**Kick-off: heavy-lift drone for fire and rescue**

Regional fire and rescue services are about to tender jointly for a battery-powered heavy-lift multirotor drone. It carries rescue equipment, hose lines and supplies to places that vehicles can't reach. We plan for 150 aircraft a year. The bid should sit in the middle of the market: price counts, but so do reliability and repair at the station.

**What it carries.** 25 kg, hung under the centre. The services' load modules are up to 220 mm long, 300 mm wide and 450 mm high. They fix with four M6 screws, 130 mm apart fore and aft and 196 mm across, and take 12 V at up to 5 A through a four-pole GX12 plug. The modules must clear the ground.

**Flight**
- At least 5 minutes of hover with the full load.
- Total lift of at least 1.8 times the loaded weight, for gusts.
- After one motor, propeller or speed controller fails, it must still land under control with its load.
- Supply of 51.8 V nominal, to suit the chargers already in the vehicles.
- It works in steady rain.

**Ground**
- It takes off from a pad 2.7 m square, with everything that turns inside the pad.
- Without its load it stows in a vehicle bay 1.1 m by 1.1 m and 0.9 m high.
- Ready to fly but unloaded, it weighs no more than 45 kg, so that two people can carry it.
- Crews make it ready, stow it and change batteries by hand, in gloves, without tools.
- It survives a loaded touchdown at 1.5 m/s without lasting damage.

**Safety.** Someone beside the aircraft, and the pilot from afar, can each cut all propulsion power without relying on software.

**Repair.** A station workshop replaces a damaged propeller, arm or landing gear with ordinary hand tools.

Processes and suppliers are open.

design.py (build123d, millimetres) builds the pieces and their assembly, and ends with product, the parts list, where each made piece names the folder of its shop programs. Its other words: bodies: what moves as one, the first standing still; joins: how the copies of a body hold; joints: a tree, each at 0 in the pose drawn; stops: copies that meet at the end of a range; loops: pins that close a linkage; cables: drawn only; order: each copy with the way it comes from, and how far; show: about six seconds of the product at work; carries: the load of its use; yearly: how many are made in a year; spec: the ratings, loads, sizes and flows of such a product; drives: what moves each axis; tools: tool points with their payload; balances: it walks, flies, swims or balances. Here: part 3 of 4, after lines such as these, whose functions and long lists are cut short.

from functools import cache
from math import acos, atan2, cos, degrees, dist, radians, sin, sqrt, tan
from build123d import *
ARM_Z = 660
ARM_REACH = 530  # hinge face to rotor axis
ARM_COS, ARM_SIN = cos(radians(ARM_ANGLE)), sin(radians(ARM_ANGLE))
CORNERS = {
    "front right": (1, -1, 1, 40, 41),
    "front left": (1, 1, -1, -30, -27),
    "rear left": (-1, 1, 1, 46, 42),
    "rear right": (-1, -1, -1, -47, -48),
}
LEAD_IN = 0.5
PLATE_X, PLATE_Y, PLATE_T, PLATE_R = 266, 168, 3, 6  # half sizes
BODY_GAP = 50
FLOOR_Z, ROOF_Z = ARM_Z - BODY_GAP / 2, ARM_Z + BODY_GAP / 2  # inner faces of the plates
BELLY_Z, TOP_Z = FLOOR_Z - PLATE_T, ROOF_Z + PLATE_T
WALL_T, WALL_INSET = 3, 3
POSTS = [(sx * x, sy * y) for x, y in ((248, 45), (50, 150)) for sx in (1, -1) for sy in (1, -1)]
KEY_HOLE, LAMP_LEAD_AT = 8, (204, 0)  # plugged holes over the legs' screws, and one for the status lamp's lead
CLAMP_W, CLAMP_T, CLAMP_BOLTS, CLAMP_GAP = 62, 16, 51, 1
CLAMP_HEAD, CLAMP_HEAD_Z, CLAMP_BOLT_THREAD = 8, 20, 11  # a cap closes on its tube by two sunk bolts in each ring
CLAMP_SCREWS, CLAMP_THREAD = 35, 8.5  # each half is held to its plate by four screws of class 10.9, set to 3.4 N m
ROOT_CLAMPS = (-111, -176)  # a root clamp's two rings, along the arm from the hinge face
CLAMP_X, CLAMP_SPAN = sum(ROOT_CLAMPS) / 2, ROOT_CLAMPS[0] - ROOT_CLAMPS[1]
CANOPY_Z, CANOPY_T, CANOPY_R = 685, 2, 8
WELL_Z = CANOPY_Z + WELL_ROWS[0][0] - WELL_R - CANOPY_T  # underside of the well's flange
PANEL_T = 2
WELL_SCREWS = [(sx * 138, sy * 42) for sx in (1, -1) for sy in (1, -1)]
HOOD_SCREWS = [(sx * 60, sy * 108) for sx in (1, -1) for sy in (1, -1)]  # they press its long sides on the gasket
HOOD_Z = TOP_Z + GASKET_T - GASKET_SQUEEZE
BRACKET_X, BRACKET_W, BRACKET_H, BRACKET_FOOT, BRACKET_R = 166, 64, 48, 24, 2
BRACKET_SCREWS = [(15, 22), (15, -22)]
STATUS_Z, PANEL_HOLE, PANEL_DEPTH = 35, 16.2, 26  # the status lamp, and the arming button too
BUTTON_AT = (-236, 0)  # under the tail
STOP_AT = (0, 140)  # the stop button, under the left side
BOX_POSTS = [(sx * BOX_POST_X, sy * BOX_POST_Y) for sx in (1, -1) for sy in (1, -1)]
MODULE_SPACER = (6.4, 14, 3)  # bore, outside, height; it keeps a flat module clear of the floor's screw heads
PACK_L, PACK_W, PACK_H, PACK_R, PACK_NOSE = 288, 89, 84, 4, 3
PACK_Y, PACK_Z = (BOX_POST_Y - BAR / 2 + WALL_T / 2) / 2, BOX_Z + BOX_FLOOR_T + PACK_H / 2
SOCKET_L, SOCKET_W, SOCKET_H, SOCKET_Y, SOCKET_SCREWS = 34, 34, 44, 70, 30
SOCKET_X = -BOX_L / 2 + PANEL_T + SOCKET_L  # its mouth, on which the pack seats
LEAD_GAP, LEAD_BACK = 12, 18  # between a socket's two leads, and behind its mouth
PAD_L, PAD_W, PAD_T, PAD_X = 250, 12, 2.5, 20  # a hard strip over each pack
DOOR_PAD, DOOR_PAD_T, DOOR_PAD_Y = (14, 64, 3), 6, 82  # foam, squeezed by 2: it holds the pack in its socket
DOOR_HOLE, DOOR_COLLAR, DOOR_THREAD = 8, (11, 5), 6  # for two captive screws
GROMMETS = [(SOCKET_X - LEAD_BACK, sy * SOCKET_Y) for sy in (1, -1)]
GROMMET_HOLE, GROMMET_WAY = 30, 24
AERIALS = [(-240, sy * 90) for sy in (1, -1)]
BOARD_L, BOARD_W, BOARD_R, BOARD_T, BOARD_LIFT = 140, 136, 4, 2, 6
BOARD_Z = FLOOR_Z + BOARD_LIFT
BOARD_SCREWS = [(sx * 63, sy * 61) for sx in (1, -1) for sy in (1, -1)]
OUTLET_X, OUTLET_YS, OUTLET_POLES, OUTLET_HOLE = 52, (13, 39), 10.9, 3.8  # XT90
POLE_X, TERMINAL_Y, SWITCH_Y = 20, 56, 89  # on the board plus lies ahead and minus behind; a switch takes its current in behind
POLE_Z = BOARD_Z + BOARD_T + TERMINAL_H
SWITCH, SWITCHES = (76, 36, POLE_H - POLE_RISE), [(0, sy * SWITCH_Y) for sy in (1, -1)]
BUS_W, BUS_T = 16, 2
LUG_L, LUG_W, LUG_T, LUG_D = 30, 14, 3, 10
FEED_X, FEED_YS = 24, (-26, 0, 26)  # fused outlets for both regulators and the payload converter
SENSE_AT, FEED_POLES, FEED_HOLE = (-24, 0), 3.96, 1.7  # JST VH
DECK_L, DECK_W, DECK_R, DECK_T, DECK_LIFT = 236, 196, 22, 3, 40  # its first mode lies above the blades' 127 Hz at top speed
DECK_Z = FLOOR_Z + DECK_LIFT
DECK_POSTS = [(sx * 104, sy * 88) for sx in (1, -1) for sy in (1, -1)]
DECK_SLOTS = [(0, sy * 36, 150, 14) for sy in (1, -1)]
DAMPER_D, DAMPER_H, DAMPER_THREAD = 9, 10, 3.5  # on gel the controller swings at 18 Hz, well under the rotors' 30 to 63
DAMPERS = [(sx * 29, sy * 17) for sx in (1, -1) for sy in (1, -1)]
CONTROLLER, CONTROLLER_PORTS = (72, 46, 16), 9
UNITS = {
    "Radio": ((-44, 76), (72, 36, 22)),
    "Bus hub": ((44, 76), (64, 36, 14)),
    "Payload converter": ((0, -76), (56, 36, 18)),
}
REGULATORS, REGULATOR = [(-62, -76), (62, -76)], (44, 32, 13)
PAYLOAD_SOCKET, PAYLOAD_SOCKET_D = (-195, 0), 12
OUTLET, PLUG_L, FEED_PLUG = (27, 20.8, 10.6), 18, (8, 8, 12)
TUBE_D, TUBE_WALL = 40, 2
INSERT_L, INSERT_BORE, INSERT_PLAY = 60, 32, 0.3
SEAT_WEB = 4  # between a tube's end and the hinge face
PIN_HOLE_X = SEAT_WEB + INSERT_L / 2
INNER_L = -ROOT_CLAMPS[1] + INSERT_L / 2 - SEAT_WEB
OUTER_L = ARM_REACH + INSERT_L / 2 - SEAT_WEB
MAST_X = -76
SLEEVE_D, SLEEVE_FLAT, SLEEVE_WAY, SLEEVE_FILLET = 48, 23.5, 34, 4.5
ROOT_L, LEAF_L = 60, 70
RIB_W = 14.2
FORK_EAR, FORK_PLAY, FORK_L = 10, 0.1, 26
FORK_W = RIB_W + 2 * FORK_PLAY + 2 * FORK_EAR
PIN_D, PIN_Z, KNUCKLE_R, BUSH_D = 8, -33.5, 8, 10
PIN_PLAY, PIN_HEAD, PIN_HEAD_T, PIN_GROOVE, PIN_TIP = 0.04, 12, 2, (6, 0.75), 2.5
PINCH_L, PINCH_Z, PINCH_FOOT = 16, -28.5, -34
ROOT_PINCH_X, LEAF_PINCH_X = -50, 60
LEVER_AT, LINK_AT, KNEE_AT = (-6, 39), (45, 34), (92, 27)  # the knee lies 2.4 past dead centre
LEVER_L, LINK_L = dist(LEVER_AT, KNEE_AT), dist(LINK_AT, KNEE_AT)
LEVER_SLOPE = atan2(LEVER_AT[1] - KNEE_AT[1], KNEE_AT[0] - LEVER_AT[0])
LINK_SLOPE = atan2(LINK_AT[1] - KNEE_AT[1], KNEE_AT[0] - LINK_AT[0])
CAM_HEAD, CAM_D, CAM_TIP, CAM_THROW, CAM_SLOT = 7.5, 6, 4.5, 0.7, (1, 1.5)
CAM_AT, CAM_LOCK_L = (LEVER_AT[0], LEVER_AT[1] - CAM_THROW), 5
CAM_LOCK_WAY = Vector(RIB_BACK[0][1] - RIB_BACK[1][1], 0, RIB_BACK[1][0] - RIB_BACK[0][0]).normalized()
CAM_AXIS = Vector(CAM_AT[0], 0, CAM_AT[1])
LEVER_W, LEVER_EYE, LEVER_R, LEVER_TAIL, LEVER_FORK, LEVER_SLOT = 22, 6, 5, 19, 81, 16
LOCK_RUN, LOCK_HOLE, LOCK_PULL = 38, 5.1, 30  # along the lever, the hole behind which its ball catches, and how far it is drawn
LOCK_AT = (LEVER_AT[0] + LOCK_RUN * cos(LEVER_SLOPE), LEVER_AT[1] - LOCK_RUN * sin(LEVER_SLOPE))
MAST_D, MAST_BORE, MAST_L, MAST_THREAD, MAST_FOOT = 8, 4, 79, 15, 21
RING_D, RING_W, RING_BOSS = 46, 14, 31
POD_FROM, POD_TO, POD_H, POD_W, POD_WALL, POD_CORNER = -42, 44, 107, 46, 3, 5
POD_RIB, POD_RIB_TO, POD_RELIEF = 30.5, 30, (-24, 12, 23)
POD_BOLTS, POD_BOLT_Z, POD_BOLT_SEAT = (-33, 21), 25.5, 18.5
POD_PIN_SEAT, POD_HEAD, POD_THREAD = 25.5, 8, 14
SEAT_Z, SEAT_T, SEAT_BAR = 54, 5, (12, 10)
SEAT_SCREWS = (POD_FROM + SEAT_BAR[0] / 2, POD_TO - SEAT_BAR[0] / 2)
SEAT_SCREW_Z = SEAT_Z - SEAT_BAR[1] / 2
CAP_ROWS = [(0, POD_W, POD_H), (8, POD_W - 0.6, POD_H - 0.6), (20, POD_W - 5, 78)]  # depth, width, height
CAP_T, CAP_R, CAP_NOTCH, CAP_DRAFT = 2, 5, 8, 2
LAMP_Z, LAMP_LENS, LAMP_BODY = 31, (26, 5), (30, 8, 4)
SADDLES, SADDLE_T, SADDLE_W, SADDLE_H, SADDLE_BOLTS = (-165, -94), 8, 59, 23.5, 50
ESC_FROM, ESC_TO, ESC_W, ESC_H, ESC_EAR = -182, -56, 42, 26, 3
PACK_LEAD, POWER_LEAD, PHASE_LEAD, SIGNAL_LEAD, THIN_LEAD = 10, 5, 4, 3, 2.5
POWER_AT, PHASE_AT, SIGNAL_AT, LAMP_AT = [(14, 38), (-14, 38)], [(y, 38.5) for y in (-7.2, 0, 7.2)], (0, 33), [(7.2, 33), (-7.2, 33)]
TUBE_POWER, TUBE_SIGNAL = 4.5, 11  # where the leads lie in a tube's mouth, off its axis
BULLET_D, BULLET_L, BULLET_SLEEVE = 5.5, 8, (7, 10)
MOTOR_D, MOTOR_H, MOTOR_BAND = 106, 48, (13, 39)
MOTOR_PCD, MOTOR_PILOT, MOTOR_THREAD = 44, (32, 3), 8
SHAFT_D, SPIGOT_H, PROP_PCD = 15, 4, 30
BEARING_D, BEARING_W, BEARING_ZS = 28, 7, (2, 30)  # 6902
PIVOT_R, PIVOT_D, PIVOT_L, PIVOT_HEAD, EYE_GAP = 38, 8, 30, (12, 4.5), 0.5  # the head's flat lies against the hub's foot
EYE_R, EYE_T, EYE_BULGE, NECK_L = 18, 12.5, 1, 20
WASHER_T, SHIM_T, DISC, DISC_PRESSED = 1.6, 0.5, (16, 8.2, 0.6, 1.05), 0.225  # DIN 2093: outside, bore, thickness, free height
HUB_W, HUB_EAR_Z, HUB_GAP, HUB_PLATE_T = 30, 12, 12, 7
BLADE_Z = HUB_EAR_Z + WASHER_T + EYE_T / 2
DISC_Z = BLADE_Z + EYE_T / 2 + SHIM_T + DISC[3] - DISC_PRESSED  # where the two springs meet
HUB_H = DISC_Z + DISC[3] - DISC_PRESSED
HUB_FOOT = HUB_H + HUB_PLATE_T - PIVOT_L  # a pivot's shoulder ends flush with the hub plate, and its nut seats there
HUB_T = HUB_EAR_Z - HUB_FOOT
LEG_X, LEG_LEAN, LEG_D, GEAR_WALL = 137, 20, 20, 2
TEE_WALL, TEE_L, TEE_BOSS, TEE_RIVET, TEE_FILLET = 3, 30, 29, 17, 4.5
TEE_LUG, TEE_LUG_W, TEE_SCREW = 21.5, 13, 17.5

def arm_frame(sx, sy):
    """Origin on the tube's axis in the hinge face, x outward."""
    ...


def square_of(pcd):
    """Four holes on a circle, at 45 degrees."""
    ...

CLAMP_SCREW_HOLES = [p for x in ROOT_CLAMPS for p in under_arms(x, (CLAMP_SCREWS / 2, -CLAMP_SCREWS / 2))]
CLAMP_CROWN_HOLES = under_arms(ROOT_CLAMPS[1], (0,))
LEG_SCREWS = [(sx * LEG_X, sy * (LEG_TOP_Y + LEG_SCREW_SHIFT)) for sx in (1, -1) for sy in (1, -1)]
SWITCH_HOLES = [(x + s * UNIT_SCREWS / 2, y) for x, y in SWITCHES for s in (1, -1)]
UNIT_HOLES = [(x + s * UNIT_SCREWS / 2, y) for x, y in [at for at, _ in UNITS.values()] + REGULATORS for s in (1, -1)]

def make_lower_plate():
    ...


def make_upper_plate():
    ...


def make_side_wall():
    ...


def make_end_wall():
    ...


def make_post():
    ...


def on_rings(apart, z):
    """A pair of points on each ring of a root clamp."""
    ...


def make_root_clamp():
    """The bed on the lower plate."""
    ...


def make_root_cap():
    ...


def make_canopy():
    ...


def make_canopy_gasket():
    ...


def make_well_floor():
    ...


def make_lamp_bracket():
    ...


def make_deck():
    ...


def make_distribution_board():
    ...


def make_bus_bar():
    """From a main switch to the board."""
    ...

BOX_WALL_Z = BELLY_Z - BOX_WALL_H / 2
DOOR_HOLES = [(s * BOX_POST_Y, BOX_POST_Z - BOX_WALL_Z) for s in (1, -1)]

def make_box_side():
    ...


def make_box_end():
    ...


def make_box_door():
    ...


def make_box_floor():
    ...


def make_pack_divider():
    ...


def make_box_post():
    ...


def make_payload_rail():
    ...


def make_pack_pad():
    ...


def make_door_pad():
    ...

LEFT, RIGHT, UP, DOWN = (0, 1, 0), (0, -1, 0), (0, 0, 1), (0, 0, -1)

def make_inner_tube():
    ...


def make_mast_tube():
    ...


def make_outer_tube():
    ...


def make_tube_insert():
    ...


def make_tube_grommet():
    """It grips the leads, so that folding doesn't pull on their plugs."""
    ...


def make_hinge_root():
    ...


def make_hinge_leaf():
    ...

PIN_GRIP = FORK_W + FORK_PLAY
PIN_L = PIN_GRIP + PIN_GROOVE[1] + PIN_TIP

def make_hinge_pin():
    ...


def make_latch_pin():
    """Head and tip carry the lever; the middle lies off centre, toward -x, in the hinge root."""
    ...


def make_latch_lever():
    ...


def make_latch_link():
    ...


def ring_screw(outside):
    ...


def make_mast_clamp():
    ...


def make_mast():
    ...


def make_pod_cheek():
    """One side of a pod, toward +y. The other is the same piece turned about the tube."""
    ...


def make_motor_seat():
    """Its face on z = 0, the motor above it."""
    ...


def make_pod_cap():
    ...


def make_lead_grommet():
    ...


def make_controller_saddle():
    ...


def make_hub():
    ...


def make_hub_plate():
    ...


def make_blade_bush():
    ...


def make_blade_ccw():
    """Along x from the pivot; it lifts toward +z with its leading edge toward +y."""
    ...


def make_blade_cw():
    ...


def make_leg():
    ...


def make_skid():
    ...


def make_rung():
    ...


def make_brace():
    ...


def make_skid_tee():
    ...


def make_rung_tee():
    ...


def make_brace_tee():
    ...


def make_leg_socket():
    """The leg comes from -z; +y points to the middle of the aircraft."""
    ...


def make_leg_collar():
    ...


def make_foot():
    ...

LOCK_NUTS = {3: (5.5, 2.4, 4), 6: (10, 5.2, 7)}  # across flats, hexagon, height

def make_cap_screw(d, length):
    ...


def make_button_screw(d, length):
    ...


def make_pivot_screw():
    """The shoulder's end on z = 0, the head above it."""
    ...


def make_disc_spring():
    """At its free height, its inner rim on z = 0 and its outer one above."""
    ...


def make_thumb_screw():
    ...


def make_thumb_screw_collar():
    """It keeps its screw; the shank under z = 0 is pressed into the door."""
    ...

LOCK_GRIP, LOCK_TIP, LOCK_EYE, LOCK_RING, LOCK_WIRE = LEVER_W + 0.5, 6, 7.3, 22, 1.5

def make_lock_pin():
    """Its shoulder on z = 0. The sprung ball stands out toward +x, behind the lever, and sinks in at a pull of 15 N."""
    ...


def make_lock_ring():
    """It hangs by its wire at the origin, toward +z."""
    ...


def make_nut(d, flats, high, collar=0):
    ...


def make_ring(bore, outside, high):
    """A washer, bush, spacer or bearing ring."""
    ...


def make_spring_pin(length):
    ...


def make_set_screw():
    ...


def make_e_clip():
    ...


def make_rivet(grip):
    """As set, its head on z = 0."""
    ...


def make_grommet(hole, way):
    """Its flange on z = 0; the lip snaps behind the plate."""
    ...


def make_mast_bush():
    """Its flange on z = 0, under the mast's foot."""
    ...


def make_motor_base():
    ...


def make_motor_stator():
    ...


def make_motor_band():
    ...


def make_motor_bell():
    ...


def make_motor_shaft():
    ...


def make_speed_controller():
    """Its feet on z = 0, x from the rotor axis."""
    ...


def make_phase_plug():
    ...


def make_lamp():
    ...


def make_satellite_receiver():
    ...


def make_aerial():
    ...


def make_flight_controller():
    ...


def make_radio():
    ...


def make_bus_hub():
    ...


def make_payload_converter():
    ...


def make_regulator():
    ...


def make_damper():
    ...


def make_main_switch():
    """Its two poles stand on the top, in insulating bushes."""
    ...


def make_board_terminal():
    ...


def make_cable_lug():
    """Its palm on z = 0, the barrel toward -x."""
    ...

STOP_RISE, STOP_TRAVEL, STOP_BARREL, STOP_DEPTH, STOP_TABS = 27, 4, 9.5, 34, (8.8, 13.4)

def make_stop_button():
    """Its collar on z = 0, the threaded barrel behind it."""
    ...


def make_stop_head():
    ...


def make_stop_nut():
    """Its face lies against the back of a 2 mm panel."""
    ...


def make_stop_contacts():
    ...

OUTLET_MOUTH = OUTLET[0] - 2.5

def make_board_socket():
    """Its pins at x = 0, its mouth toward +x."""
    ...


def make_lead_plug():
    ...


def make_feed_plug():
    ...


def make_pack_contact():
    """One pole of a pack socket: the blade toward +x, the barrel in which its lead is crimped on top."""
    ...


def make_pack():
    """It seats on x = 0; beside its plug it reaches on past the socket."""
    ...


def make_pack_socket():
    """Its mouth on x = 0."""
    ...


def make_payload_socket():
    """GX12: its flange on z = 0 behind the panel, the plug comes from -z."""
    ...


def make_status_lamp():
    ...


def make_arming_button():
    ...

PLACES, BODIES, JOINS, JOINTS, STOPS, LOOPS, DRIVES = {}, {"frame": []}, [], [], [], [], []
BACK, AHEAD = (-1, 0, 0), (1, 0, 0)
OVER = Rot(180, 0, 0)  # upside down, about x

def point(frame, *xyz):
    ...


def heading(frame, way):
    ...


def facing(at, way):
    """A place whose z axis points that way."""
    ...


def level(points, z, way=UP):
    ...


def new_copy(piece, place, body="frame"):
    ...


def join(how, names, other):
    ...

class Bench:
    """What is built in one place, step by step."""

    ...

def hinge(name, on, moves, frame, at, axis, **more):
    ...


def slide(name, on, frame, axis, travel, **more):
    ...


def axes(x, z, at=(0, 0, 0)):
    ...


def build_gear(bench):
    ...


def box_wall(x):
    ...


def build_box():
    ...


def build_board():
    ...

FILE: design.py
def build_propeller(name, seat, sense, upper):
    """seat: the bell's face, z away from the motor, x along the blades."""
    bench, rotor = Bench(name + " propeller", name + " rotor"), name + " rotor"
    hub = bench.put("Hub", seat)
    roots = [seat * Rot(0, 0, angle) * Pos(PIVOT_R, 0, 0) for angle in (0, 180)]
    bench.put("Pivot screw", [root * facing((0, 0, HUB_FOOT + PIVOT_L), DOWN) for root in roots])
    washers = bench.put("Blade washer", [root * Pos(0, 0, HUB_FOOT + HUB_T) for root in roots])
    for k, root in enumerate(roots):
        body, eye = f"{name} blade {k + 1}", root * Pos(0, 0, BLADE_Z) * (Pos() if upper else OVER)
        moulded = Bench(body + " moulding", body)
        bush = moulded.put("Blade bush", eye)
        blade = moulded.put("Blade CCW" if sense > 0 else "Blade CW", eye)
        join("overmould", blade, bush)
        bench.take(moulded, heading(root, UP), 40)
        hinge(body, rotor, body, root, (0, 0, BLADE_Z), UP if upper else DOWN, range=[-BLADE_FOLD, BLADE_FOLD], holds_by=[washers[k], blade])
        STOPS.extend({"joint": body, "at": s * BLADE_FOLD, "between": [blade, hub]} for s in (1, -1))
    bench.put("Blade shim", [root * Pos(0, 0, BLADE_Z + EYE_T / 2) for root in roots])
    bench.put("Disc spring", [root * Pos(0, 0, DISC_Z) * OVER for root in roots], DOWN)
    bench.put("Disc spring", [root * Pos(0, 0, DISC_Z) for root in roots])
    bench.put("Hub plate", seat * Pos(0, 0, HUB_H))
    bench.put("Washer M6", [root * Pos(0, 0, HUB_H + HUB_PLATE_T) for root in roots])
    bench.put("Lock nut M6", [root * Pos(0, 0, HUB_H + HUB_PLATE_T + WASHER_T) for root in roots])
    return bench


def toggle_angle(fold):
    """How far the link has turned on the leaf when the arm hangs at that angle."""
    c, s, (x, z) = cos(radians(fold)), sin(radians(fold)), (LINK_AT[0], LINK_AT[1] - PIN_Z)
    eye = (x * c + z * s, PIN_Z - x * s + z * c)
    span = dist(LEVER_AT, eye)
    inner = acos((LINK_L**2 + span**2 - LEVER_L**2) / (2 * LINK_L * span))
    return degrees(atan2(LEVER_AT[1] - eye[1], LEVER_AT[0] - eye[0]) - inner + LINK_SLOPE) + fold


BLADE_FOLD = 91.8
ARM_FOLD = 90.4
PROPELLERS, STOWED, SPIN, LOCKS, LANYARDS = [], {}, {}, {}, []


def build_pod(bench, corner, frame, tube_name):
    sx, sy, sense, *angles = CORNERS[corner]
    arm, pod = bench.body, frame * Pos(ARM_REACH, 0, 0)
    sides, outward = [pod, pod * OVER], degrees(atan2(sy * ARM_SIN, sx * ARM_COS))
    half = Bench(corner + " pod", arm)
    cheeks = [half.put("Pod cheek", sides[0], LEFT)]
    seat_screws = lambda side, ups: [side * facing((x, POD_W / 2, s * SEAT_SCREW_Z), LEFT) for x in SEAT_SCREWS for s in ups]
    for side, storey, turn, angle in zip(sides, ("upper", "lower"), (sense, -sense), angles):
        name, upper = f"{corner} {storey}", storey == "upper"
        rotor, face, motor = name + " rotor", side * Pos(0, 0, SEAT_Z), Bench(name + " motor", arm)
        bell = Pos(face.position) * Rot(0, 0, angle) * (Pos() if upper else OVER)
        motor.put("Motor seat", face)
        fixed = [new_copy(piece, face, arm) for piece in ("Motor base", "Motor stator")] + [new_copy("Motor bearing outer", face * Pos(0, 0, z), arm) for z in BEARING_ZS]
        moving = [new_copy(piece, bell, rotor) for piece in ("Motor bell", "Motor band", "Motor shaft")] + [new_copy("Motor bearing inner", bell * Pos(0, 0, z), rotor) for z in BEARING_ZS]
        moving.append(new_copy("Motor wave washer", bell * Pos(0, 0, BEARING_ZS[1] + BEARING_W), rotor))
        motor.step(fixed + moving, heading(face, UP), 20)
        motor.put("Cap screw M4x12", [face * facing((x, y, -SEAT_T), DOWN) for x, y in square_of(MOTOR_PCD)])
        half.take(motor, heading(side, UP), 30)
        half.put("Button screw M4x10", seat_screws(sides[0], [1 if upper else -1]))
        hinge(rotor, arm, rotor, Pos(face.position), (0, 0, 0), UP)
        DRIVES.append({"joint": rotor, "by": [fixed[1], moving[1]], "rated": 4.5, "peak": 9, "speed": 3800 * 6, "brake": False})
        seat = bell * Pos(0, 0, MOTOR_H)
        PROPELLERS.append((build_propeller(name, seat, turn, upper), seat, rotor))
        # Stowed, the hub lies across the arm and both blades point back along it
        across = (outward - angle) % 180 - 90
        first = 1 if sin(radians(angle + across - outward)) > 0 else -1
        STOWED.setdefault(corner, {}).update({rotor: round(across, 1), f"{name} blade 1": 86 * first, f"{name} blade 2": -86 * first})
        SPIN[rotor] = turn
    combs = half.put("Lead grommet", [side * Plane.YZ.offset(POD_FROM + 1).location for side in sides], DOWN, 12)
    bench.take(half, heading(pod, LEFT), 80)
    bench.put("Button screw M4x10", sides[0] * facing((0, POD_PIN_SEAT, 0), LEFT))
    cheeks.append(bench.put("Pod cheek", sides[1], LEFT))
    for gripped in (tube_name, *combs):
        join("clamp", cheeks, gripped)
    bench.put("Button screw M4x10", sides[1] * facing((0, POD_PIN_SEAT, 0), LEFT))
    bench.put("Cap screw M4x30", [side * facing((x, POD_BOLT_SEAT, POD_BOLT_Z), LEFT) for side in sides for x in POD_BOLTS])
    bench.put("Button screw M4x10", seat_screws(sides[1], (1, -1)))
    join("clamp", bench.put("Controller saddle", [side * Pos(x, 0, 0) for side in sides for x in SADDLES]), tube_name)
    for side, storey in zip(sides, ("upper", "lower")):
        wired = Bench(f"{corner} {storey} controller", arm)
        unit = wired.put("Speed controller", side * Pos(0, 0, SADDLE_H))
        join("press", [wired.put("Phase plug", side * facing((ESC_TO, *at), AHEAD), travel=10) for at in PHASE_AT], unit)
        bench.take(wired, heading(side, BACK), 20)
    bolts = [(x, s * SADDLE_BOLTS / 2) for x in SADDLES for s in (1, -1)]
    bench.put("Cap screw M3x60", [pod * place for place in level(bolts, SADDLE_H + ESC_EAR)], travel=62)
    bench.put("Lock nut M3", [pod * place for place in level(bolts, -SADDLE_H - ESC_EAR, DOWN)], travel=10)
    end, lid = pod * axes(LEFT, AHEAD, (POD_TO, 0, 0)), Bench(corner + " cap", arm)
    cap = lid.put("Pod cap", end)
    join("glue", lid.put("Lamp", [end * Pos(0, s * LAMP_Z, CAP_ROWS[-1][0] - CAP_T) for s in (1, -1)], DOWN, 20), cap)
    bench.take(lid, heading(pod, AHEAD), 20)
    bench.put("Button screw M3x8", [end * Pos(0, s * SEAT_SCREW_Z, CAP_T) for s in (1, -1)])


def lined_tube(name, piece, place, length, turns, body):
    """An arm tube with an insert bonded into each end."""
    bench = Bench(name, body)
    rod = bench.put(piece, place)
    inserts = [bench.put("Tube insert", place * Pos(x, 0, 0) * Rot(turn, 0, 0), way, INSERT_L + 2) for x, turn, way in zip((0, length - INSERT_L), turns, (BACK, AHEAD))]
    join("glue", inserts, rod)
    return bench, rod, inserts[0]


def build_arm(corner):
    frame, arm, mast = arm_frame(*CORNERS[corner][:2]), corner + " arm", corner == MAST_CORNER
    bench, lever_body, link_body = Bench(arm), corner + " lever", corner + " link"
    across = lambda at, y, way=LEFT: frame * facing((at[0], y, at[1]), way)
    root = bench.put("Hinge root", frame)
    join("press", bench.put("Hinge bush", [across((0, PIN_Z), s * (FORK_W / 2 - FORK_EAR), (0, s, 0)) for s in (1, -1)], travel=12), root)
    leaf = bench.put("Hinge leaf", frame, AHEAD, 20, arm)
    bench.put("Hinge pin", across((0, PIN_Z), FORK_W / 2), travel=PIN_L + 2)
    bench.put("E-clip", frame * axes(UP, RIGHT, (0, FORK_W / 2 - PIN_GRIP, PIN_Z)), BACK, 10)
    bench.put("Latch link", frame * Pos(LINK_AT[0], 0, LINK_AT[1]) * Rot(0, degrees(LINK_SLOPE), 0), body=link_body)
    join("press", bench.put("Link pin", across(LINK_AT, -7), travel=20, body=arm), leaf)
    lever = bench.put("Latch lever", frame * Pos(LEVER_AT[0], 0, LEVER_AT[1]) * Rot(0, degrees(LEVER_SLOPE), 0), body=lever_body)
    bench.put("Latch pin", frame * axes(UP, LEFT, (LEVER_AT[0], 0, LEVER_AT[1])), travel=24)
    bench.put("Set screw", frame * facing(CAM_AXIS + CAM_LOCK_WAY * ((CAM_D - PIN_PLAY) / 2 + CAM_LOCK_L), CAM_LOCK_WAY), travel=10)
    join("press", bench.put("Knee pin", across(KNEE_AT, -LEVER_W / 2), travel=24, body=lever_body), lever)
    inner_bench, inner, mouth = lined_tube(corner + " inner tube", "Mast tube" if mast else "Inner tube", frame * Pos(-SEAT_WEB - INNER_L, 0, 0), INNER_L, (90, 0), "frame")
    outer_bench, outer, _ = lined_tube(corner + " outer tube", "Outer tube", frame * Pos(SEAT_WEB, 0, 0), OUTER_L, (0, 0), arm)
    bench.take(inner_bench, heading(frame, BACK), ROOT_L)
    bench.take(outer_bench, heading(frame, AHEAD), 130)
    for half, rod, x, pinch, body in ((root, inner, -PIN_HOLE_X, ROOT_PINCH_X, "frame"), (leaf, outer, PIN_HOLE_X, LEAF_PINCH_X, arm)):
        join("glue", half, rod)
        bench.put("Cap screw M4x14", across((pinch, PINCH_Z), RIB_W / 2), body=body)
        bench.put("Arm rivet", [across((x, 0), s * SLEEVE_FLAT, (0, s, 0)) for s in (1, -1)], body=body)
    if mast:
        ring = frame * axes(LEFT, BACK, (MAST_X, 0, 0))
        join("clamp", bench.put("Mast clamp", ring, UP, INNER_L), inner)
        bench.put("Cap screw M3x12", ring * facing((-TEE_LUG_W / 2, ring_screw(RING_D), 0), BACK))
    join("press", bench.put("Tube grommet", frame * Plane.YZ.offset(LEAD_IN - SEAT_WEB - INNER_L).location, DOWN, 12), mouth)
    lock, pin = corner + " lock", frame * axes(AHEAD, LEFT, (LOCK_AT[0], LEVER_W / 2, LOCK_AT[1]))
    pull = pin * Pos(0, 0, LOCK_EYE) * Rot(-75, 0, 0)
    detent = new_copy("Lock pin", pin, lock)
    bench.step([detent, new_copy("Lock ring", pull, lock)], heading(pin, UP), LOCK_PULL)
    slide(lock, arm, pin, UP, LOCK_PULL, comes_out=True, holds_by=[detent, lever])
    STOPS.append({"joint": lock, "at": 0, "between": [detent, lever]})
    LOCKS[lock] = LOCK_PULL
    LANYARDS.append((lock, pull, arm, frame))
    bench.body = arm
    build_pod(bench, corner, frame, outer)
    hinge(corner + " fold", "frame", arm, frame, (0, 0, PIN_Z), LEFT)
    hinge(lever_body, "frame", lever_body, frame, (LEVER_AT[0], 0, LEVER_AT[1]), RIGHT)
    toggle, swing = corner + " toggle", round(toggle_angle(ARM_FOLD), 1)
    hinge(toggle, arm, link_body, frame, (LINK_AT[0], 0, LINK_AT[1]), RIGHT, range=[0, swing], after={**STOWED[corner], lock: LOCK_PULL}, holds_by=[detent, lever])
    LOOPS.append({"between": [link_body, lever_body], "at": point(frame, KNEE_AT[0], 0, KNEE_AT[1]), "axis": heading(frame, LEFT)})
    STOPS.extend([{"joint": toggle, "at": 0, "between": [lever, outer]}, {"joint": toggle, "at": swing, "between": [leaf, root]}])
    return bench, inner


def build_deck():
    bench, top = Bench("deck"), DECK_Z + DECK_T
    bench.put("Deck", Pos(0, 0, DECK_Z))
    damped = Bench("flight controller")
    damped.put("Flight controller", Pos(0, 0, top + DAMPER_H))
    damped.put("Damper", level(DAMPERS, top), DOWN, 10)
    bench.take(damped, UP, 20)
    for piece, (at, _) in UNITS.items():
        bench.put(piece, Pos(*at, top))
    bench.put("Regulator", [Pos(*at, top) for at in REGULATORS])
    bench.put("Button screw M3x6", level(DAMPERS, DECK_Z, DOWN))
    bench.put("Button screw M3x8", level(UNIT_HOLES, DECK_Z, DOWN))
    return bench

def build_roof():
    bench, foot = Bench("roof"), Pos(BRACKET_X, 0, TOP_Z)
    plate = bench.put("Upper plate", Pos(0, 0, ROOF_Z))
    join("snap", bench.put("Key plug", level(LEG_SCREWS, TOP_Z), travel=10) + [bench.put("Lamp grommet", Pos(*LAMP_LEAD_AT, TOP_Z), travel=10)], plate)
    bench.put("Well spacer", level(WELL_SCREWS + HOOD_SCREWS, TOP_Z))
    bench.put("Button screw M4x10", level(WELL_SCREWS + HOOD_SCREWS, ROOF_Z, DOWN))
    bench.put("Lamp bracket", foot)
    bench.put("Button screw M3x10", [foot * place for place in level(BRACKET_SCREWS, -PLATE_T, DOWN)])
    bench.put("Lock nut M3", [foot * place for place in level(BRACKET_SCREWS, PANEL_T)], travel=10)
    bench.put("Status lamp", foot * facing((0, 0, STATUS_Z), BACK), travel=30)
    bench.put("Panel nut", foot * facing((PANEL_T, 0, STATUS_Z), AHEAD), travel=30)
    return bench, plate


MAST_CORNER = "front right"
ARMS = {corner: arm_frame(*sides[:2]) for corner, sides in CORNERS.items()}
MAST = ARMS[MAST_CORNER] * Pos(MAST_X, 0, 0)


def build_aircraft():
    bench = Bench("aircraft")
    build_gear(bench)
    floor = Bench("floor")
    plate = floor.put("Lower plate", Pos(0, 0, BELLY_Z))
    join("snap", floor.put("Grommet", level(GROMMETS, FLOOR_Z), travel=10), plate)
    join("glue", floor.put("Pack pad", [Pos(PAD_X, s * PACK_Y, BELLY_Z - PAD_T) for s in (1, -1)], DOWN), plate)
    floor.put("Post", level(POSTS, FLOOR_Z))
    floor.put("Deck spacer", level(DECK_POSTS, FLOOR_Z))
    floor.put("Button screw M4x10", level(POSTS + DECK_POSTS, BELLY_Z, DOWN))
    floor.put("Aerial", level(AERIALS, BELLY_Z), DOWN, 12)
    floor.put("Aerial nut", level(AERIALS, FLOOR_Z), travel=10)
    clamps, beds = {corner: frame * Pos(CLAMP_X, 0, 0) for corner, frame in ARMS.items()}, {}
    for corner, place in clamps.items():
        beds[corner] = floor.put("Root clamp", place * OVER, DOWN)
        floor.put("Root screw", [place * OVER * Pos(at) for at in on_rings(CLAMP_SCREWS, BODY_GAP / 2 + PLATE_T)])
    floor.put("Button screw M4x12", level(CLAMP_CROWN_HOLES, BELLY_Z, DOWN))
    floor.put("Main switch", [Pos(*at, FLOOR_Z) for at in SWITCHES])
    floor.put("Button screw M3x8", level(SWITCH_HOLES, BELLY_Z, DOWN))
    floor.put("Button screw M3x16", level(BOARD_SCREWS, BELLY_Z, DOWN))
    floor.put("Board spacer", level(BOARD_SCREWS, FLOOR_Z), travel=16)
    board, outlets, sockets = build_board()
    floor.take(board, UP, 60)
    floor.put("Lock nut M3", level(BOARD_SCREWS, BOARD_Z + BOARD_T), travel=10)
    floor.put("Payload socket", Pos(*PAYLOAD_SOCKET, FLOOR_Z), travel=15)
    floor.put("Payload socket nut", facing((*PAYLOAD_SOCKET, BELLY_Z), DOWN), travel=12)
    floor.put("Arming button", facing((*BUTTON_AT, BELLY_Z), DOWN), travel=30)
    floor.put("Panel nut", Pos(*BUTTON_AT, FLOOR_Z), travel=30)
    stop = facing((*STOP_AT, BELLY_Z), DOWN)
    button = [new_copy("Stop button", stop), new_copy("Stop head", stop, "stop")]
    floor.step(button, list(DOWN), 15)
    floor.put("Stop nut", stop * Pos(0, 0, PANEL_T - PLATE_T), DOWN, 15)
    floor.put("Stop contacts", stop, DOWN, 15)
    slide("stop", "frame", stop, DOWN, STOP_TRAVEL)
    STOPS.append({"joint": "stop", "at": STOP_TRAVEL, "between": button[::-1]})
    # The sockets come with their leads; the lugs go up through the grommets and are bolted from above
    floor.take(build_box(), DOWN, 20)
    floor.put("Button screw M4x12", level(BOX_POSTS, FLOOR_Z))
    for x, thick, piece, places in ((POLE_X, BUS_T, "Bus bar", [(SWITCH_Y + TERMINAL_Y) / 2]), (-POLE_X, LUG_T, "Cable lug", [SWITCH_Y, TERMINAL_Y])):
        poles = [(x, s * y) for y in (SWITCH_Y, TERMINAL_Y) for s in (1, -1)]
        floor.put(piece, [Pos(x, s * y, POLE_Z) for y in places for s in (1, -1)])
        floor.put("Washer M6", level(poles, POLE_Z + thick))
        floor.put("Button screw M6x12", level(poles, POLE_Z + thick + WASHER_T))
    bench.take(floor, UP, 120)
    bench.put("Button screw M8x16", level(LEG_SCREWS, FLOOR_Z))
    for corner, place in clamps.items():
        arm, inner = build_arm(corner)
        bench.take(arm, UP, 60)
        join("clamp", [beds[corner], bench.put("Root cap", place)], inner)
        bench.put("Cap screw M4x30", [place * Pos(at) for at in on_rings(CLAMP_BOLTS, CLAMP_HEAD_Z)])
    for plug, socket in zip(bench.put("Lead plug", [place * Pos(OUTLET_MOUTH, 0, 0) for place in outlets], AHEAD, 12), sockets):
        join("press", plug, socket)  # held by its contacts' spring
    bench.put("Side wall", [axes((-s, 0, 0), (0, s, 0), (0, s * (PLATE_Y - WALL_INSET), ARM_Z)) for s in (1, -1)], LEFT, 60)
    bench.put("End wall", [axes((0, s, 0), (s, 0, 0), (s * (PLATE_X - WALL_INSET), 0, ARM_Z)) for s in (1, -1)], LEFT, 60)
    roof, upper = build_roof()
    bench.take(roof, UP, 60)
    bench.put("Button screw M4x12", level(CLAMP_CROWN_HOLES, TOP_Z))
    bench.put("Root screw", level(CLAMP_SCREW_HOLES, TOP_Z))
    bench.put("Button screw M4x10", level(POSTS, TOP_Z))
    bench.take(build_deck(), UP, 60)
    bench.put("Button screw M4x10", level(DECK_POSTS, DECK_Z + DECK_T))
    join("glue", bench.put("Canopy gasket", Pos(0, 0, TOP_Z), travel=70), upper)
    bench.put("Well floor", Pos(0, 0, HOOD_Z), travel=50)
    bench.put("Canopy washer", level(HOOD_SCREWS, WELL_Z))
    bench.put("Button screw M4x10", level(HOOD_SCREWS, WELL_Z + 1))
    bench.put("Canopy", Pos(0, 0, CANOPY_Z), travel=80)
    bench.put("Canopy washer", level(WELL_SCREWS, WELL_Z + CANOPY_T))
    bench.put("Button screw M4x12", level(WELL_SCREWS, WELL_Z + CANOPY_T + 1))
    bench.put("Mast bush", MAST * Pos(0, 0, TUBE_D / 2))
    bench.put("Mast nut", MAST * Pos(0, 0, RING_BOSS))
    bench.put("Mast", MAST * Pos(0, 0, MAST_FOOT))
    bench.put("Satellite receiver", MAST * Pos(0, 0, MAST_FOOT + MAST_L))
    for propeller, seat, rotor in PROPELLERS:
        bench.take(propeller, heading(seat, UP), 10)
        bench.put("Cap screw M4x45", [seat * Pos(x, y, HUB_H + HUB_PLATE_T) for x, y in square_of(PROP_PCD)], travel=47, body=rotor)
    bench.put("Pack", [Pos(SOCKET_X, PACK_Y, PACK_Z), Pos(SOCKET_X, -PACK_Y, PACK_Z) * OVER], AHEAD, PACK_L + 10)
    door = Bench("door")
    panel = door.put("Box door", box_wall(1))
    join("glue", door.put("Door pad", [box_wall(1) * Pos(s * DOOR_PAD_Y, PACK_Z - BOX_WALL_Z, -DOOR_PAD_T) for s in (1, -1)], DOWN), panel)
    join("press", door.put("Thumb screw collar", [box_wall(1) * Pos(*hole, PANEL_T) for hole in DOOR_HOLES], travel=10), panel)
    bench.take(door, AHEAD, 12)
    bench.put("Thumb screw", [box_wall(1) * Pos(*hole, PANEL_T + DOOR_COLLAR[1]) for hole in DOOR_HOLES], travel=15)
    return bench.steps


ORDER = build_aircraft()


# ---- Harness
# At 62 kg a rotor hovers at 2450 rpm and 4.1 N m (43 A in its phases). The peak of 9 N m gives 3500 rpm and 21 kgf, or 134 kgf in all after coaxial loss
# 51.8 V (58.8 full), 190 A in loaded hover, 710 A for 10 s at full thrust, when the bus sags to 45 V: two fused packs (420 A each) > pack
#   sockets > 25 mm2 pairs with bolted lugs, the plus lead of each through its own main switch and a bus bar > distribution board >
#   eight XT90 outlets > a 10 AWG pair to each speed controller (24 A, 89 A peak)
# Each of the eight motors: three 12 AWG phase leads, plugged into its own controller, which senses the rotor and brakes electrically
# Each lamp: 12 V by a pair of leads from the speed controller beside it
# 5 V, 2 x 5 A: two fused outlets > two regulators > both inputs of the flight controller > bus hub, receiver, lamp, button
# 12 V: a fused outlet > payload converter > 2 A for the radio and, protected apart from it, 5 A for the payload socket
# Throttle: each speed controller has its own lead from the flight controller, with PWM and, as the second path, CAN
# Other signals: each pack's protection board and its main switch report volts, amps and heat by CAN > bus hub > flight controller;
#   payload socket, radio, receiver, status lamp, arming button and the board's voltage divider > flight controller; radio > two aerials
# Stop: each of the stop button's two contacts, in series with one of the radio's stop relay, holds one main switch shut by wire, past all
#   software. Either opens both switches, which stay open until the button is pressed and released. Packs are changed with the button pressed;
#   released, the switches precharge the bus, and the rotors start only after the arming button and the transmitter

RED, DARK, GREY = "red rubber", "black rubber", "grey rubber"
CABLES, WORLD = [], Pos()


def cable(d, finish, *legs):
    """Legs are (body, frame, corners); each corner is rounded to three diameters."""
    corners = [(body, (frame * Pos(*corner)).position) for body, frame, some in legs for corner in some]
    ways = [(b - a).normalized() for (_, a), (_, b) in zip(corners, corners[1:])]
    through = [(*corners[0], ways[0])]
    for (body, corner), before, after in zip(corners[1:], ways, ways[1:]):
        radius, turn = 3 * d + 0.3, radians(before.get_angle(after))
        run = radius * tan(turn / 2)
        if turn < 0.01:
            through.append((body, corner, after))
            continue
        crown = corner + (after - before).normalized() * radius * (1 / cos(turn / 2) - 1)
        through += [(body, corner - before * run, before), *[(body, crown, (before + after).normalized())] * (turn > 0.8), (body, corner + after * run, after)]
    through.append((*corners[-1], ways[-1]))
    kept = [b for a, b in zip([None] + through, through) if a is None or (b[1] - a[1]).length > 1.5 or b is through[-1]]
    CABLES.append({"d": d, "finish": finish, "through": [[body, [round(v, 2) for v in at], [round(v, 4) for v in way]] for body, at, way in kept]})


def inside(d, finish, *corners):
    cable(d, finish, ("frame", WORLD, corners))


BOARD_TOP, DECK_TOP = BOARD_Z + BOARD_T, DECK_Z + DECK_T
PLUG_X, PLUG_Z = OUTLET_X + OUTLET_MOUTH + PLUG_L, BOARD_TOP + OUTLET[2] / 2
PORT_Z, CONTROLLER_PORT_Z = DECK_TOP + 8, DECK_TOP + DAMPER_H + 8
UNDER_DECK, SLOT_Y = DECK_Z - 7, DECK_SLOTS[0][1]
TUBE_MOUTH = -SEAT_WEB - INNER_L
BUNDLE, BUNDLE_Z = 0.58, -8  # sleeved, the leads lie so much closer than in the tube's mouth; they cross the hinge low, near its pin
SLACK_RUN, SLACK_TURNS, SLACK_R = (72, 472), 5, 10
TWIST_X, TWIST_Y, TWIST_R = 136, 32, 4  # a lower speed controller lies upside down, so its pair makes half a turn here
TURN_X = POD_TO + 8  # where the leads turn back in the pod's cap
(HUB_X, HUB_Y), (RADIO_X, _), (CONVERTER_X, _) = (UNITS[name][0] for name in ("Bus hub", "Radio", "Payload converter"))
UNIT_FACE = HUB_Y - UNITS["Bus hub"][1][1] / 2 + 0.7
CONTROLLER_FACE = CONTROLLER[1] / 2 - 0.7
REGULATOR_FACE = -REGULATORS[0][1] - REGULATOR[1] / 2 + 0.7
CONTROLLER_PITCH, RADIO_PITCH, HUB_PITCH = (CONTROLLER[0] - 8) / CONTROLLER_PORTS, (UNITS["Radio"][1][0] - 8) / 5, (UNITS["Bus hub"][1][0] - 8) / 4


def through_arm(corner, y, z, spread, high):
    """From the inner tube's mouth, across the hinge and round in the pod to a speed controller."""
    frame, arm, (start, end), quarters = ARMS[corner], corner + " arm", SLACK_RUN, 4 * SLACK_TURNS
    sleeved = lambda centre: tuple((centre * Pos(0, BUNDLE * y, BUNDLE * z)).position)
    low = lambda x: sleeved(Pos(x, 0, BUNDLE_Z))
    # The whole bundle is heat-set to a coil: it pays out 45 of its 73 of slack when the arm folds, and draws them back in
    coil = [sleeved(Pos((Rot(90 * k, 0, 0) * Pos(start + (end - start) * k / quarters, 0, -SLACK_R)).position)) for k in range(quarters + 1)]
    pod = [(-36, y, z), (TURN_X, y, z), (TURN_X, y, high), (POD_RIB_TO - 6, y, high), (8, spread, high), (ESC_TO, spread, high)]
    inner = [(TUBE_MOUTH - 16, y, z), (TUBE_MOUTH + 20, y, z), low(ROOT_CLAMPS[0]), low(-25)]
    return [("frame", frame, inner), (arm, frame, [low(25), *coil]), (arm, frame * Pos(ARM_REACH, 0, 0), pod)]


for corner, (sx, sy, *_) in CORNERS.items():
    arm, pod = corner + " arm", ARMS[corner] * Pos(ARM_REACH, 0, 0)
    for up, outlet_y in zip((-1, 1), OUTLET_YS):
        for side, finish, (spread, high) in zip((1, -1), (DARK, RED), POWER_AT):  # an XT90's bevelled side is minus
            y = sy * outlet_y + sx * side * OUTLET_POLES / 2
            start = [(sx * PLUG_X, y, PLUG_Z), (sx * (PLUG_X + 14), y, PLUG_Z)]
            twist = [(sx * TWIST_X, sy * TWIST_Y, PLUG_Z + (1 + side * sx * sy) * TWIST_R)] * (up < 0)
            cable(POWER_LEAD, finish, ("frame", WORLD, start + twist), *through_arm(corner, up * side * TUBE_POWER, up * TUBE_POWER, up * spread, up * high))
        outer = up * sx * sy > 0  # the lead that lies on the tube's outer side takes the outer port and lane
        port, lane, low = sx * (3 + outer) * CONTROLLER_PITCH, sy * (22 + 6 * outer), UNDER_DECK - 3
        start = [(port, sy * CONTROLLER_FACE, CONTROLLER_PORT_Z), (port, sy * SLOT_Y, CONTROLLER_PORT_Z), (port, sy * SLOT_Y, low), (port + sx * 30, lane, low), (sx * 112, lane, low)]
        cable(SIGNAL_LEAD, GREY, ("frame", WORLD, start), *through_arm(corner, up * TUBE_SIGNAL, 0, SIGNAL_AT[0], up * SIGNAL_AT[1]))
        side, lamp = pod if up > 0 else pod * OVER, POD_TO + CAP_ROWS[-1][0] - CAP_T - LAMP_BODY[2]
        for at in PHASE_AT:
            cable(PHASE_LEAD, DARK, (arm, side, [(ESC_TO + BULLET_SLEEVE[1], *at), (-10, *at), (-10, at[0], SEAT_Z - MOTOR_PILOT[1])]))
        for s, finish, (y, z) in zip((1, -1), (RED, DARK), LAMP_AT):
            cable(THIN_LEAD, finish, (arm, side, [(ESC_TO, y, z), (-20, y, z), (8, s * 15, z), (POD_RIB_TO + 4, s * 15, z), (lamp - 8, s * 13.5, LAMP_Z), (lamp, s * 13.5, LAMP_Z)]))

for lock, pull, arm, frame in LANYARDS:
    loop = [(LOCK_AT[0], 32, -10), (LOCK_AT[0] + 10, 30, -48), (LEAF_PINCH_X, 9, -48), (LEAF_PINCH_X, 9, PINCH_Z - 3.5)]
    cable(1, GREY, (lock, pull, [(0, 0, LOCK_RING - LOCK_WIRE / 2)]), (arm, frame, loop))

SWITCH_END, SWITCH_PORT_Z, CROSSING = SWITCH[0] / 2, FLOOR_Z + 10, UNDER_DECK + 2
STOP_TAB_X, STOP_TAB_Y, STOP_TAB_Z = STOP_TABS[0] / 2, STOP_AT[1] - STOP_TABS[1] / 2, BELLY_Z + STOP_DEPTH
for sy in (1, -1):
    (x, y), top, high = GROMMETS[sy < 0], PACK_Z + SOCKET_H / 2, POLE_Z + LUG_D / 2
    for finish, pole, to in ((RED, y + sy * LEAD_GAP / 2, sy * SWITCH_Y), (DARK, y - sy * LEAD_GAP / 2, sy * TERMINAL_Y)):
        inside(PACK_LEAD, finish, (x, pole, top), (x, pole, high), (-94, pole, high), (-62, to, high), (-POLE_X - LUG_L, to, high))
    # Pack to main switch to bus hub
    back, by, port = x - 8.5, sy * (SWITCH_Y + 9), HUB_X + (1 - sy / 2) * HUB_PITCH
    inside(THIN_LEAD, GREY, (back, y, top), (back, y, SWITCH_PORT_Z), (back, by, SWITCH_PORT_Z), (-SWITCH_END, by, SWITCH_PORT_Z))
    by = sy * (SWITCH_Y - 9)
    inside(THIN_LEAD, GREY, (SWITCH_END, by, SWITCH_PORT_Z), (port, by, SWITCH_PORT_Z), (port, by, CROSSING), (port, SLOT_Y, CROSSING), (port, SLOT_Y, PORT_Z), (port, UNIT_FACE, PORT_Z))
    # Stop button to main switch
    x, face = sy * STOP_TAB_X, sy * (SWITCH_Y + SWITCH[1] / 2 - 0.7)
    over = [(x, STOP_TAB_Y, STOP_TAB_Z), (x, STOP_TAB_Y, STOP_TAB_Z + 10)] + ([(x, face + 10, STOP_TAB_Z + 10)] if sy > 0 else [(x, 120, STOP_TAB_Z + 10), (x, 106, CROSSING), (x, face - 10, CROSSING)])
    inside(THIN_LEAD, RED, *over, (x, face + sy * 10, FLOOR_Z + 8), (x, face, FLOOR_Z + 8))
    # Aerial to radio
    x, y = AERIALS[sy < 0]
    port = RADIO_X - (1.5 + sy / 2) * RADIO_PITCH
    inside(THIN_LEAD, DARK, (x, y, BELLY_Z + 9), (x, y, UNDER_DECK), (x + 12, sy * 24, UNDER_DECK + 3), (-140, 14 + 3 * sy, UNDER_DECK + 3), (port, 14 + 3 * sy, CROSSING), (port, SLOT_Y + 3, CROSSING), (port, SLOT_Y + 3, PORT_Z), (port, UNIT_FACE, PORT_Z))
# The radio's stop relay to the stop button
far, port = STOP_TAB_Y + STOP_TABS[1], RADIO_X + RADIO_PITCH
inside(THIN_LEAD, RED, (port, UNIT_FACE, PORT_Z), (port, SLOT_Y + 5, PORT_Z), (port, SLOT_Y + 5, CROSSING), (port, 110, CROSSING), (port, far, STOP_TAB_Z + 10), (-STOP_TAB_X, far, STOP_TAB_Z + 10), (-STOP_TAB_X, far, STOP_TAB_Z))

FEED_TOP, CONTROLLER_END = BOARD_TOP + FEED_PLUG[2], CONTROLLER[0] / 2
for feed_y, port, face in zip(FEED_YS, (REGULATORS[1][0] + 9, CONVERTER_X + 16, REGULATORS[0][0] + 9), (REGULATOR_FACE, UNIT_FACE, REGULATOR_FACE)):
    low = UNDER_DECK - 2
    inside(SIGNAL_LEAD, RED, (FEED_X, feed_y, FEED_TOP), (FEED_X, feed_y, low), (port, -SLOT_Y - 2, low), (port, -SLOT_Y - 2, PORT_Z), (port, -face, PORT_Z))
for (x, _), end in zip(REGULATORS, (-CONTROLLER_END, CONTROLLER_END)):
    inside(SIGNAL_LEAD, RED, (x - 9, -REGULATOR_FACE, PORT_Z), (x - 9, -50, PORT_Z), (x - 9, -14, CONTROLLER_PORT_Z), (end, -14, CONTROLLER_PORT_Z))
port = -2 * CONTROLLER_PITCH
inside(THIN_LEAD, GREY, (*SENSE_AT, FEED_TOP), (*SENSE_AT, UNDER_DECK), (port, -SLOT_Y, UNDER_DECK), (port, -SLOT_Y, CONTROLLER_PORT_Z), (port, -CONTROLLER_FACE, CONTROLLER_PORT_Z))
for port, to in ((2 * CONTROLLER_PITCH, HUB_X - 1.5 * HUB_PITCH), (-2 * CONTROLLER_PITCH, RADIO_X + 2 * RADIO_PITCH)):
    inside(SIGNAL_LEAD, GREY, (port, CONTROLLER_FACE, CONTROLLER_PORT_Z), (port, SLOT_Y, CONTROLLER_PORT_Z), (to, 52, PORT_Z), (to, UNIT_FACE, PORT_Z))
inside(SIGNAL_LEAD, RED, (CONVERTER_X - 16, -UNIT_FACE, PORT_Z), (CONVERTER_X - 16, -48, PORT_Z), (RADIO_X, -48, PORT_Z), (RADIO_X, UNIT_FACE, PORT_Z))
inside(SIGNAL_LEAD, RED, (CONVERTER_X, -UNIT_FACE, PORT_Z), (CONVERTER_X, -SLOT_Y + 2, PORT_Z), (CONVERTER_X, -SLOT_Y + 2, UNDER_DECK - 2), (-60, 2, UNDER_DECK + 3), (PAYLOAD_SOCKET[0], 2, UNDER_DECK + 3), (PAYLOAD_SOCKET[0], 2, FLOOR_Z + 6.5))
STATUS_BACK, STATUS_AXIS, OVER_DECK = BRACKET_X + PANEL_DEPTH, TOP_Z + STATUS_Z, DECK_TOP + 3
inside(THIN_LEAD, DARK, (STATUS_BACK, 0, STATUS_AXIS), (*LAMP_LEAD_AT, STATUS_AXIS), (*LAMP_LEAD_AT, DECK_Z), (150, 8, DECK_TOP), (130, 8, OVER_DECK), (100, 8, OVER_DECK), (70, 8, CONTROLLER_PORT_Z), (CONTROLLER_END, 8, CONTROLLER_PORT_Z))
inside(THIN_LEAD, GREY, (-CONTROLLER_END, -6, CONTROLLER_PORT_Z), (-70, -6, CONTROLLER_PORT_Z), (-100, -6, OVER_DECK), (-130, -6, OVER_DECK), (-165, -2, UNDER_DECK), (PAYLOAD_SOCKET[0], -2, UNDER_DECK), (PAYLOAD_SOCKET[0], -2, FLOOR_Z + 6.5))
inside(THIN_LEAD, DARK, (*BUTTON_AT, BELLY_Z + PANEL_DEPTH), (*BUTTON_AT, OVER_DECK), (-100, 0, OVER_DECK), (-70, 0, CONTROLLER_PORT_Z), (-CONTROLLER_END, 0, CONTROLLER_PORT_Z))
cable(
    SIGNAL_LEAD,
    DARK,
    ("frame", ARMS[MAST_CORNER], [(MAST_X, 0, MAST_FOOT + MAST_L), (MAST_X, 0, 6), (ROOT_CLAMPS[0], 0, 6), (TUBE_MOUTH + 20, 0, TUBE_SIGNAL), (TUBE_MOUTH - 30, 0, TUBE_SIGNAL)]),
    ("frame", WORLD, [(100, -SLOT_Y + 4, CROSSING), (CONTROLLER_PITCH, -SLOT_Y + 4, CROSSING), (CONTROLLER_PITCH, -SLOT_Y + 2, CONTROLLER_PORT_Z), (CONTROLLER_PITCH, -CONTROLLER_FACE, CONTROLLER_PORT_Z)]),
)


def copies(piece, shape):
    return [place * shape for place in PLACES[piece]]


if __name__ == "__main__":
    assembly = Compound(children=[
        *copies("Lower plate", make_lower_plate()),  # Lower plate
        *copies("Upper plate", make_upper_plate()),  # Upper plate
        *copies("Side wall", make_side_wall()),  # Side wall
        *copies("End wall", make_end_wall()),  # End wall
        *copies("Post", make_post()),  # Post
        *copies("Root clamp", make_root_clamp()),  # Root clamp
        *copies("Root cap", make_root_cap()),  # Root cap
        *copies("Canopy", make_canopy()),  # Canopy
        *copies("Canopy gasket", make_canopy_gasket()),  # Canopy gasket
        *copies("Well floor", make_well_floor()),  # Well floor
        *copies("Lamp bracket", make_lamp_bracket()),  # Lamp bracket
        *copies("Deck", make_deck()),  # Deck
        *copies("Distribution board", make_distribution_board()),  # Distribution board
        *copies("Bus bar", make_bus_bar()),  # Bus bar
        *copies("Box side", make_box_side()),  # Box side
        *copies("Box end", make_box_end()),  # Box end
        *copies("Box door", make_box_door()),  # Box door
        *copies("Box floor", make_box_floor()),  # Box floor
        *copies("Pack divider", make_pack_divider()),  # Pack divider
        *copies("Box post", make_box_post()),  # Box post
        *copies("Payload rail", make_payload_rail()),  # Payload rail
        *copies("Pack pad", make_pack_pad()),  # Pack pad
        *copies("Door pad", make_door_pad()),  # Door pad
        *copies("Inner tube", make_inner_tube()),  # Inner tube
        *copies("Mast tube", make_mast_tube()),  # Mast tube
        *copies("Outer tube", make_outer_tube()),  # Outer tube
        *copies("Tube insert", make_tube_insert()),  # Tube insert
        *copies("Tube grommet", make_tube_grommet()),  # Tube grommet
        *copies("Hinge root", make_hinge_root()),  # Hinge root
        *copies("Hinge leaf", make_hinge_leaf()),  # Hinge leaf
        *copies("Hinge pin", make_hinge_pin()),  # Hinge pin
        *copies("Latch pin", make_latch_pin()),  # Latch pin
        *copies("Latch lever", make_latch_lever()),  # Latch lever
        *copies("Latch link", make_latch_link()),  # Latch link
        *copies("Mast clamp", make_mast_clamp()),  # Mast clamp
        *copies("Mast", make_mast()),  # Mast
        *copies("Pod cheek", make_pod_cheek()),  # Pod cheek
        *copies("Motor seat", make_motor_seat()),  # Motor seat
        *copies("Pod cap", make_pod_cap()),  # Pod cap
        *copies("Lead grommet", make_lead_grommet()),  # Lead grommet
        *copies("Controller saddle", make_controller_saddle()),  # Controller saddle
        *copies("Hub", make_hub()),  # Hub
        *copies("Hub plate", make_hub_plate()),  # Hub plate
        *copies("Blade CCW", make_blade_ccw()),  # Blade CCW
        *copies("Blade CW", make_blade_cw()),  # Blade CW
        *copies("Blade bush", make_blade_bush()),  # Blade bush
        *copies("Leg", make_leg()),  # Leg
        *copies("Skid", make_skid()),  # Skid
        *copies("Rung", make_rung()),  # Rung
        *copies("Brace", make_brace()),  # Brace
        *copies("Skid tee", make_skid_tee()),  # Skid tee
        *copies("Rung tee", make_rung_tee()),  # Rung tee
        *copies("Brace tee", make_brace_tee()),  # Brace tee
        *copies("Leg socket", make_leg_socket()),  # Leg socket
        *copies("Leg collar", make_leg_collar()),  # Leg collar
        *copies("Foot", make_foot()),  # Foot
        *copies("Motor base", make_motor_base()),  # Motor base
        *copies("Motor stator", make_motor_stator()),  # Motor stator
        *copies("Motor bearing outer", make_ring(19.4, BEARING_D, BEARING_W)),  # Motor bearing outer
        *copies("Motor bearing inner", make_ring(SHAFT_D, 19.2, BEARING_W)),  # Motor bearing inner
        *copies("Motor wave washer", make_ring(SHAFT_D, 19, 0.5)),  # Motor wave washer
        *copies("Motor shaft", make_motor_shaft()),  # Motor shaft
        *copies("Motor band", make_motor_band()),  # Motor band
        *copies("Motor bell", make_motor_bell()),  # Motor bell
        *copies("Speed controller", make_speed_controller()),  # Speed controller
        *copies("Phase plug", make_phase_plug()),  # Phase plug
        *copies("Lamp", make_lamp()),  # Lamp
        *copies("Pack", make_pack()),  # Pack
        *copies("Pack socket", make_pack_socket()),  # Pack socket
        *copies("Pack contact", make_pack_contact()),  # Pack contact
        *copies("Main switch", make_main_switch()),  # Main switch
        *copies("Cable lug", make_cable_lug()),  # Cable lug
        *copies("Board terminal", make_board_terminal()),  # Board terminal
        *copies("Board socket", make_board_socket()),  # Board socket
        *copies("Lead plug", make_lead_plug()),  # Lead plug
        *copies("Feed plug", make_feed_plug()),  # Feed plug
        *copies("Flight controller", make_flight_controller()),  # Flight controller
        *copies("Radio", make_radio()),  # Radio
        *copies("Bus hub", make_bus_hub()),  # Bus hub
        *copies("Payload converter", make_payload_converter()),  # Payload converter
        *copies("Regulator", make_regulator()),  # Regulator
        *copies("Damper", make_damper()),  # Damper
        *copies("Satellite receiver", make_satellite_receiver()),  # Satellite receiver
        *copies("Aerial", make_aerial()),  # Aerial
        *copies("Aerial nut", make_nut(6, 10, 3.2)),  # Aerial nut
        *copies("Mast nut", make_nut(8, 13, 4)),  # Mast nut
        *copies("Payload socket", make_payload_socket()),  # Payload socket
        *copies("Payload socket nut", make_nut(PAYLOAD_SOCKET_D, 14, 2)),  # Payload socket nut
        *copies("Arming button", make_arming_button()),  # Arming button
        *copies("Stop button", make_stop_button()),  # Stop button
        *copies("Stop head", make_stop_head()),  # Stop head
        *copies("Stop nut", make_stop_nut()),  # Stop nut
        *copies("Stop contacts", make_stop_contacts()),  # Stop contacts
        *copies("Status lamp", make_status_lamp()),  # Status lamp
        *copies("Panel nut", make_nut(16, 18, 3)),  # Panel nut
        *copies("Grommet", make_grommet(GROMMET_HOLE, GROMMET_WAY)),  # Grommet
        *copies("Lamp grommet", make_grommet(KEY_HOLE, THIN_LEAD)),  # Lamp grommet
        *copies("Key plug", make_grommet(KEY_HOLE, 0)),  # Key plug
        *copies("Mast bush", make_mast_bush()),  # Mast bush
        *copies("Canopy washer", make_ring(4.3, 12, 1)),  # Canopy washer
        *copies("Deck spacer", make_ring(4, 8, DECK_LIFT)),  # Deck spacer
        *copies("Well spacer", make_ring(4, 8, WELL_Z - PANEL_T - TOP_Z)),  # Well spacer
        *copies("Board spacer", make_ring(3, 6, BOARD_LIFT)),  # Board spacer
        *copies("Module spacer", make_ring(*MODULE_SPACER)),  # Module spacer
        *copies("Hinge bush", make_ring(PIN_D, BUSH_D, FORK_EAR)),  # Hinge bush
        *copies("E-clip", make_e_clip()),  # E-clip
        *copies("Link pin", make_spring_pin(14)),  # Link pin
        *copies("Knee pin", make_spring_pin(LEVER_W)),  # Knee pin
        *copies("Lock pin", make_lock_pin()),  # Lock pin
        *copies("Lock ring", make_lock_ring()),  # Lock ring
        *copies("Set screw", make_set_screw()),  # Set screw
        *copies("Root screw", make_button_screw(4, 10)),  # Root screw
        *copies("Arm rivet", make_rivet(SLEEVE_FLAT - INSERT_BORE / 2)),  # Arm rivet
        *copies("Gear rivet", make_rivet(TEE_WALL + GEAR_WALL)),  # Gear rivet
        *copies("Pivot screw", make_pivot_screw()),  # Pivot screw
        *copies("Blade washer", make_ring(8.4, 16, WASHER_T)),  # Blade washer
        *copies("Blade shim", make_ring(8.2, 18, SHIM_T)),  # Blade shim
        *copies("Disc spring", make_disc_spring()),  # Disc spring
        *copies("Washer M6", make_ring(6.4, 12, WASHER_T)),  # Washer M6
        *copies("Thumb screw", make_thumb_screw()),  # Thumb screw
        *copies("Thumb screw collar", make_thumb_screw_collar()),  # Thumb screw collar
        *copies("Button screw M3x10", make_button_screw(3, 10)),  # Button screw M3x10
        *copies("Button screw M3x16", make_button_screw(3, 16)),  # Button screw M3x16
        *copies("Button screw M3x6", make_button_screw(3, 6)),  # Button screw M3x6
        *copies("Button screw M3x8", make_button_screw(3, 8)),  # Button screw M3x8
        *copies("Button screw M4x10", make_button_screw(4, 10)),  # Button screw M4x10
        *copies("Button screw M4x12", make_button_screw(4, 12)),  # Button screw M4x12
        *copies("Button screw M4x25", make_button_screw(4, 25)),  # Button screw M4x25
        *copies("Button screw M6x12", make_button_screw(6, 12)),  # Button screw M6x12

        *copies("Button screw M8x16", make_button_screw(8, 16)),  # Button screw M8x16
        *copies("Cap screw M3x12", make_cap_screw(3, 12)),  # Cap screw M3x12
        *copies("Cap screw M3x60", make_cap_screw(3, 60)),  # Cap screw M3x60
        *copies("Cap screw M4x12", make_cap_screw(4, 12)),  # Cap screw M4x12
        *copies("Cap screw M4x14", make_cap_screw(4, 14)),  # Cap screw M4x14
        *copies("Cap screw M4x30", make_cap_screw(4, 30)),  # Cap screw M4x30
        *copies("Cap screw M4x45", make_cap_screw(4, 45)),  # Cap screw M4x45
        *copies("Lock nut M3", make_nut(3, *LOCK_NUTS[3])),  # Lock nut M3
        *copies("Lock nut M6", make_nut(6, *LOCK_NUTS[6])),  # Lock nut M6
    ])


def made(material, finish, **more):
    return {"material": material, "finish": finish, **more}
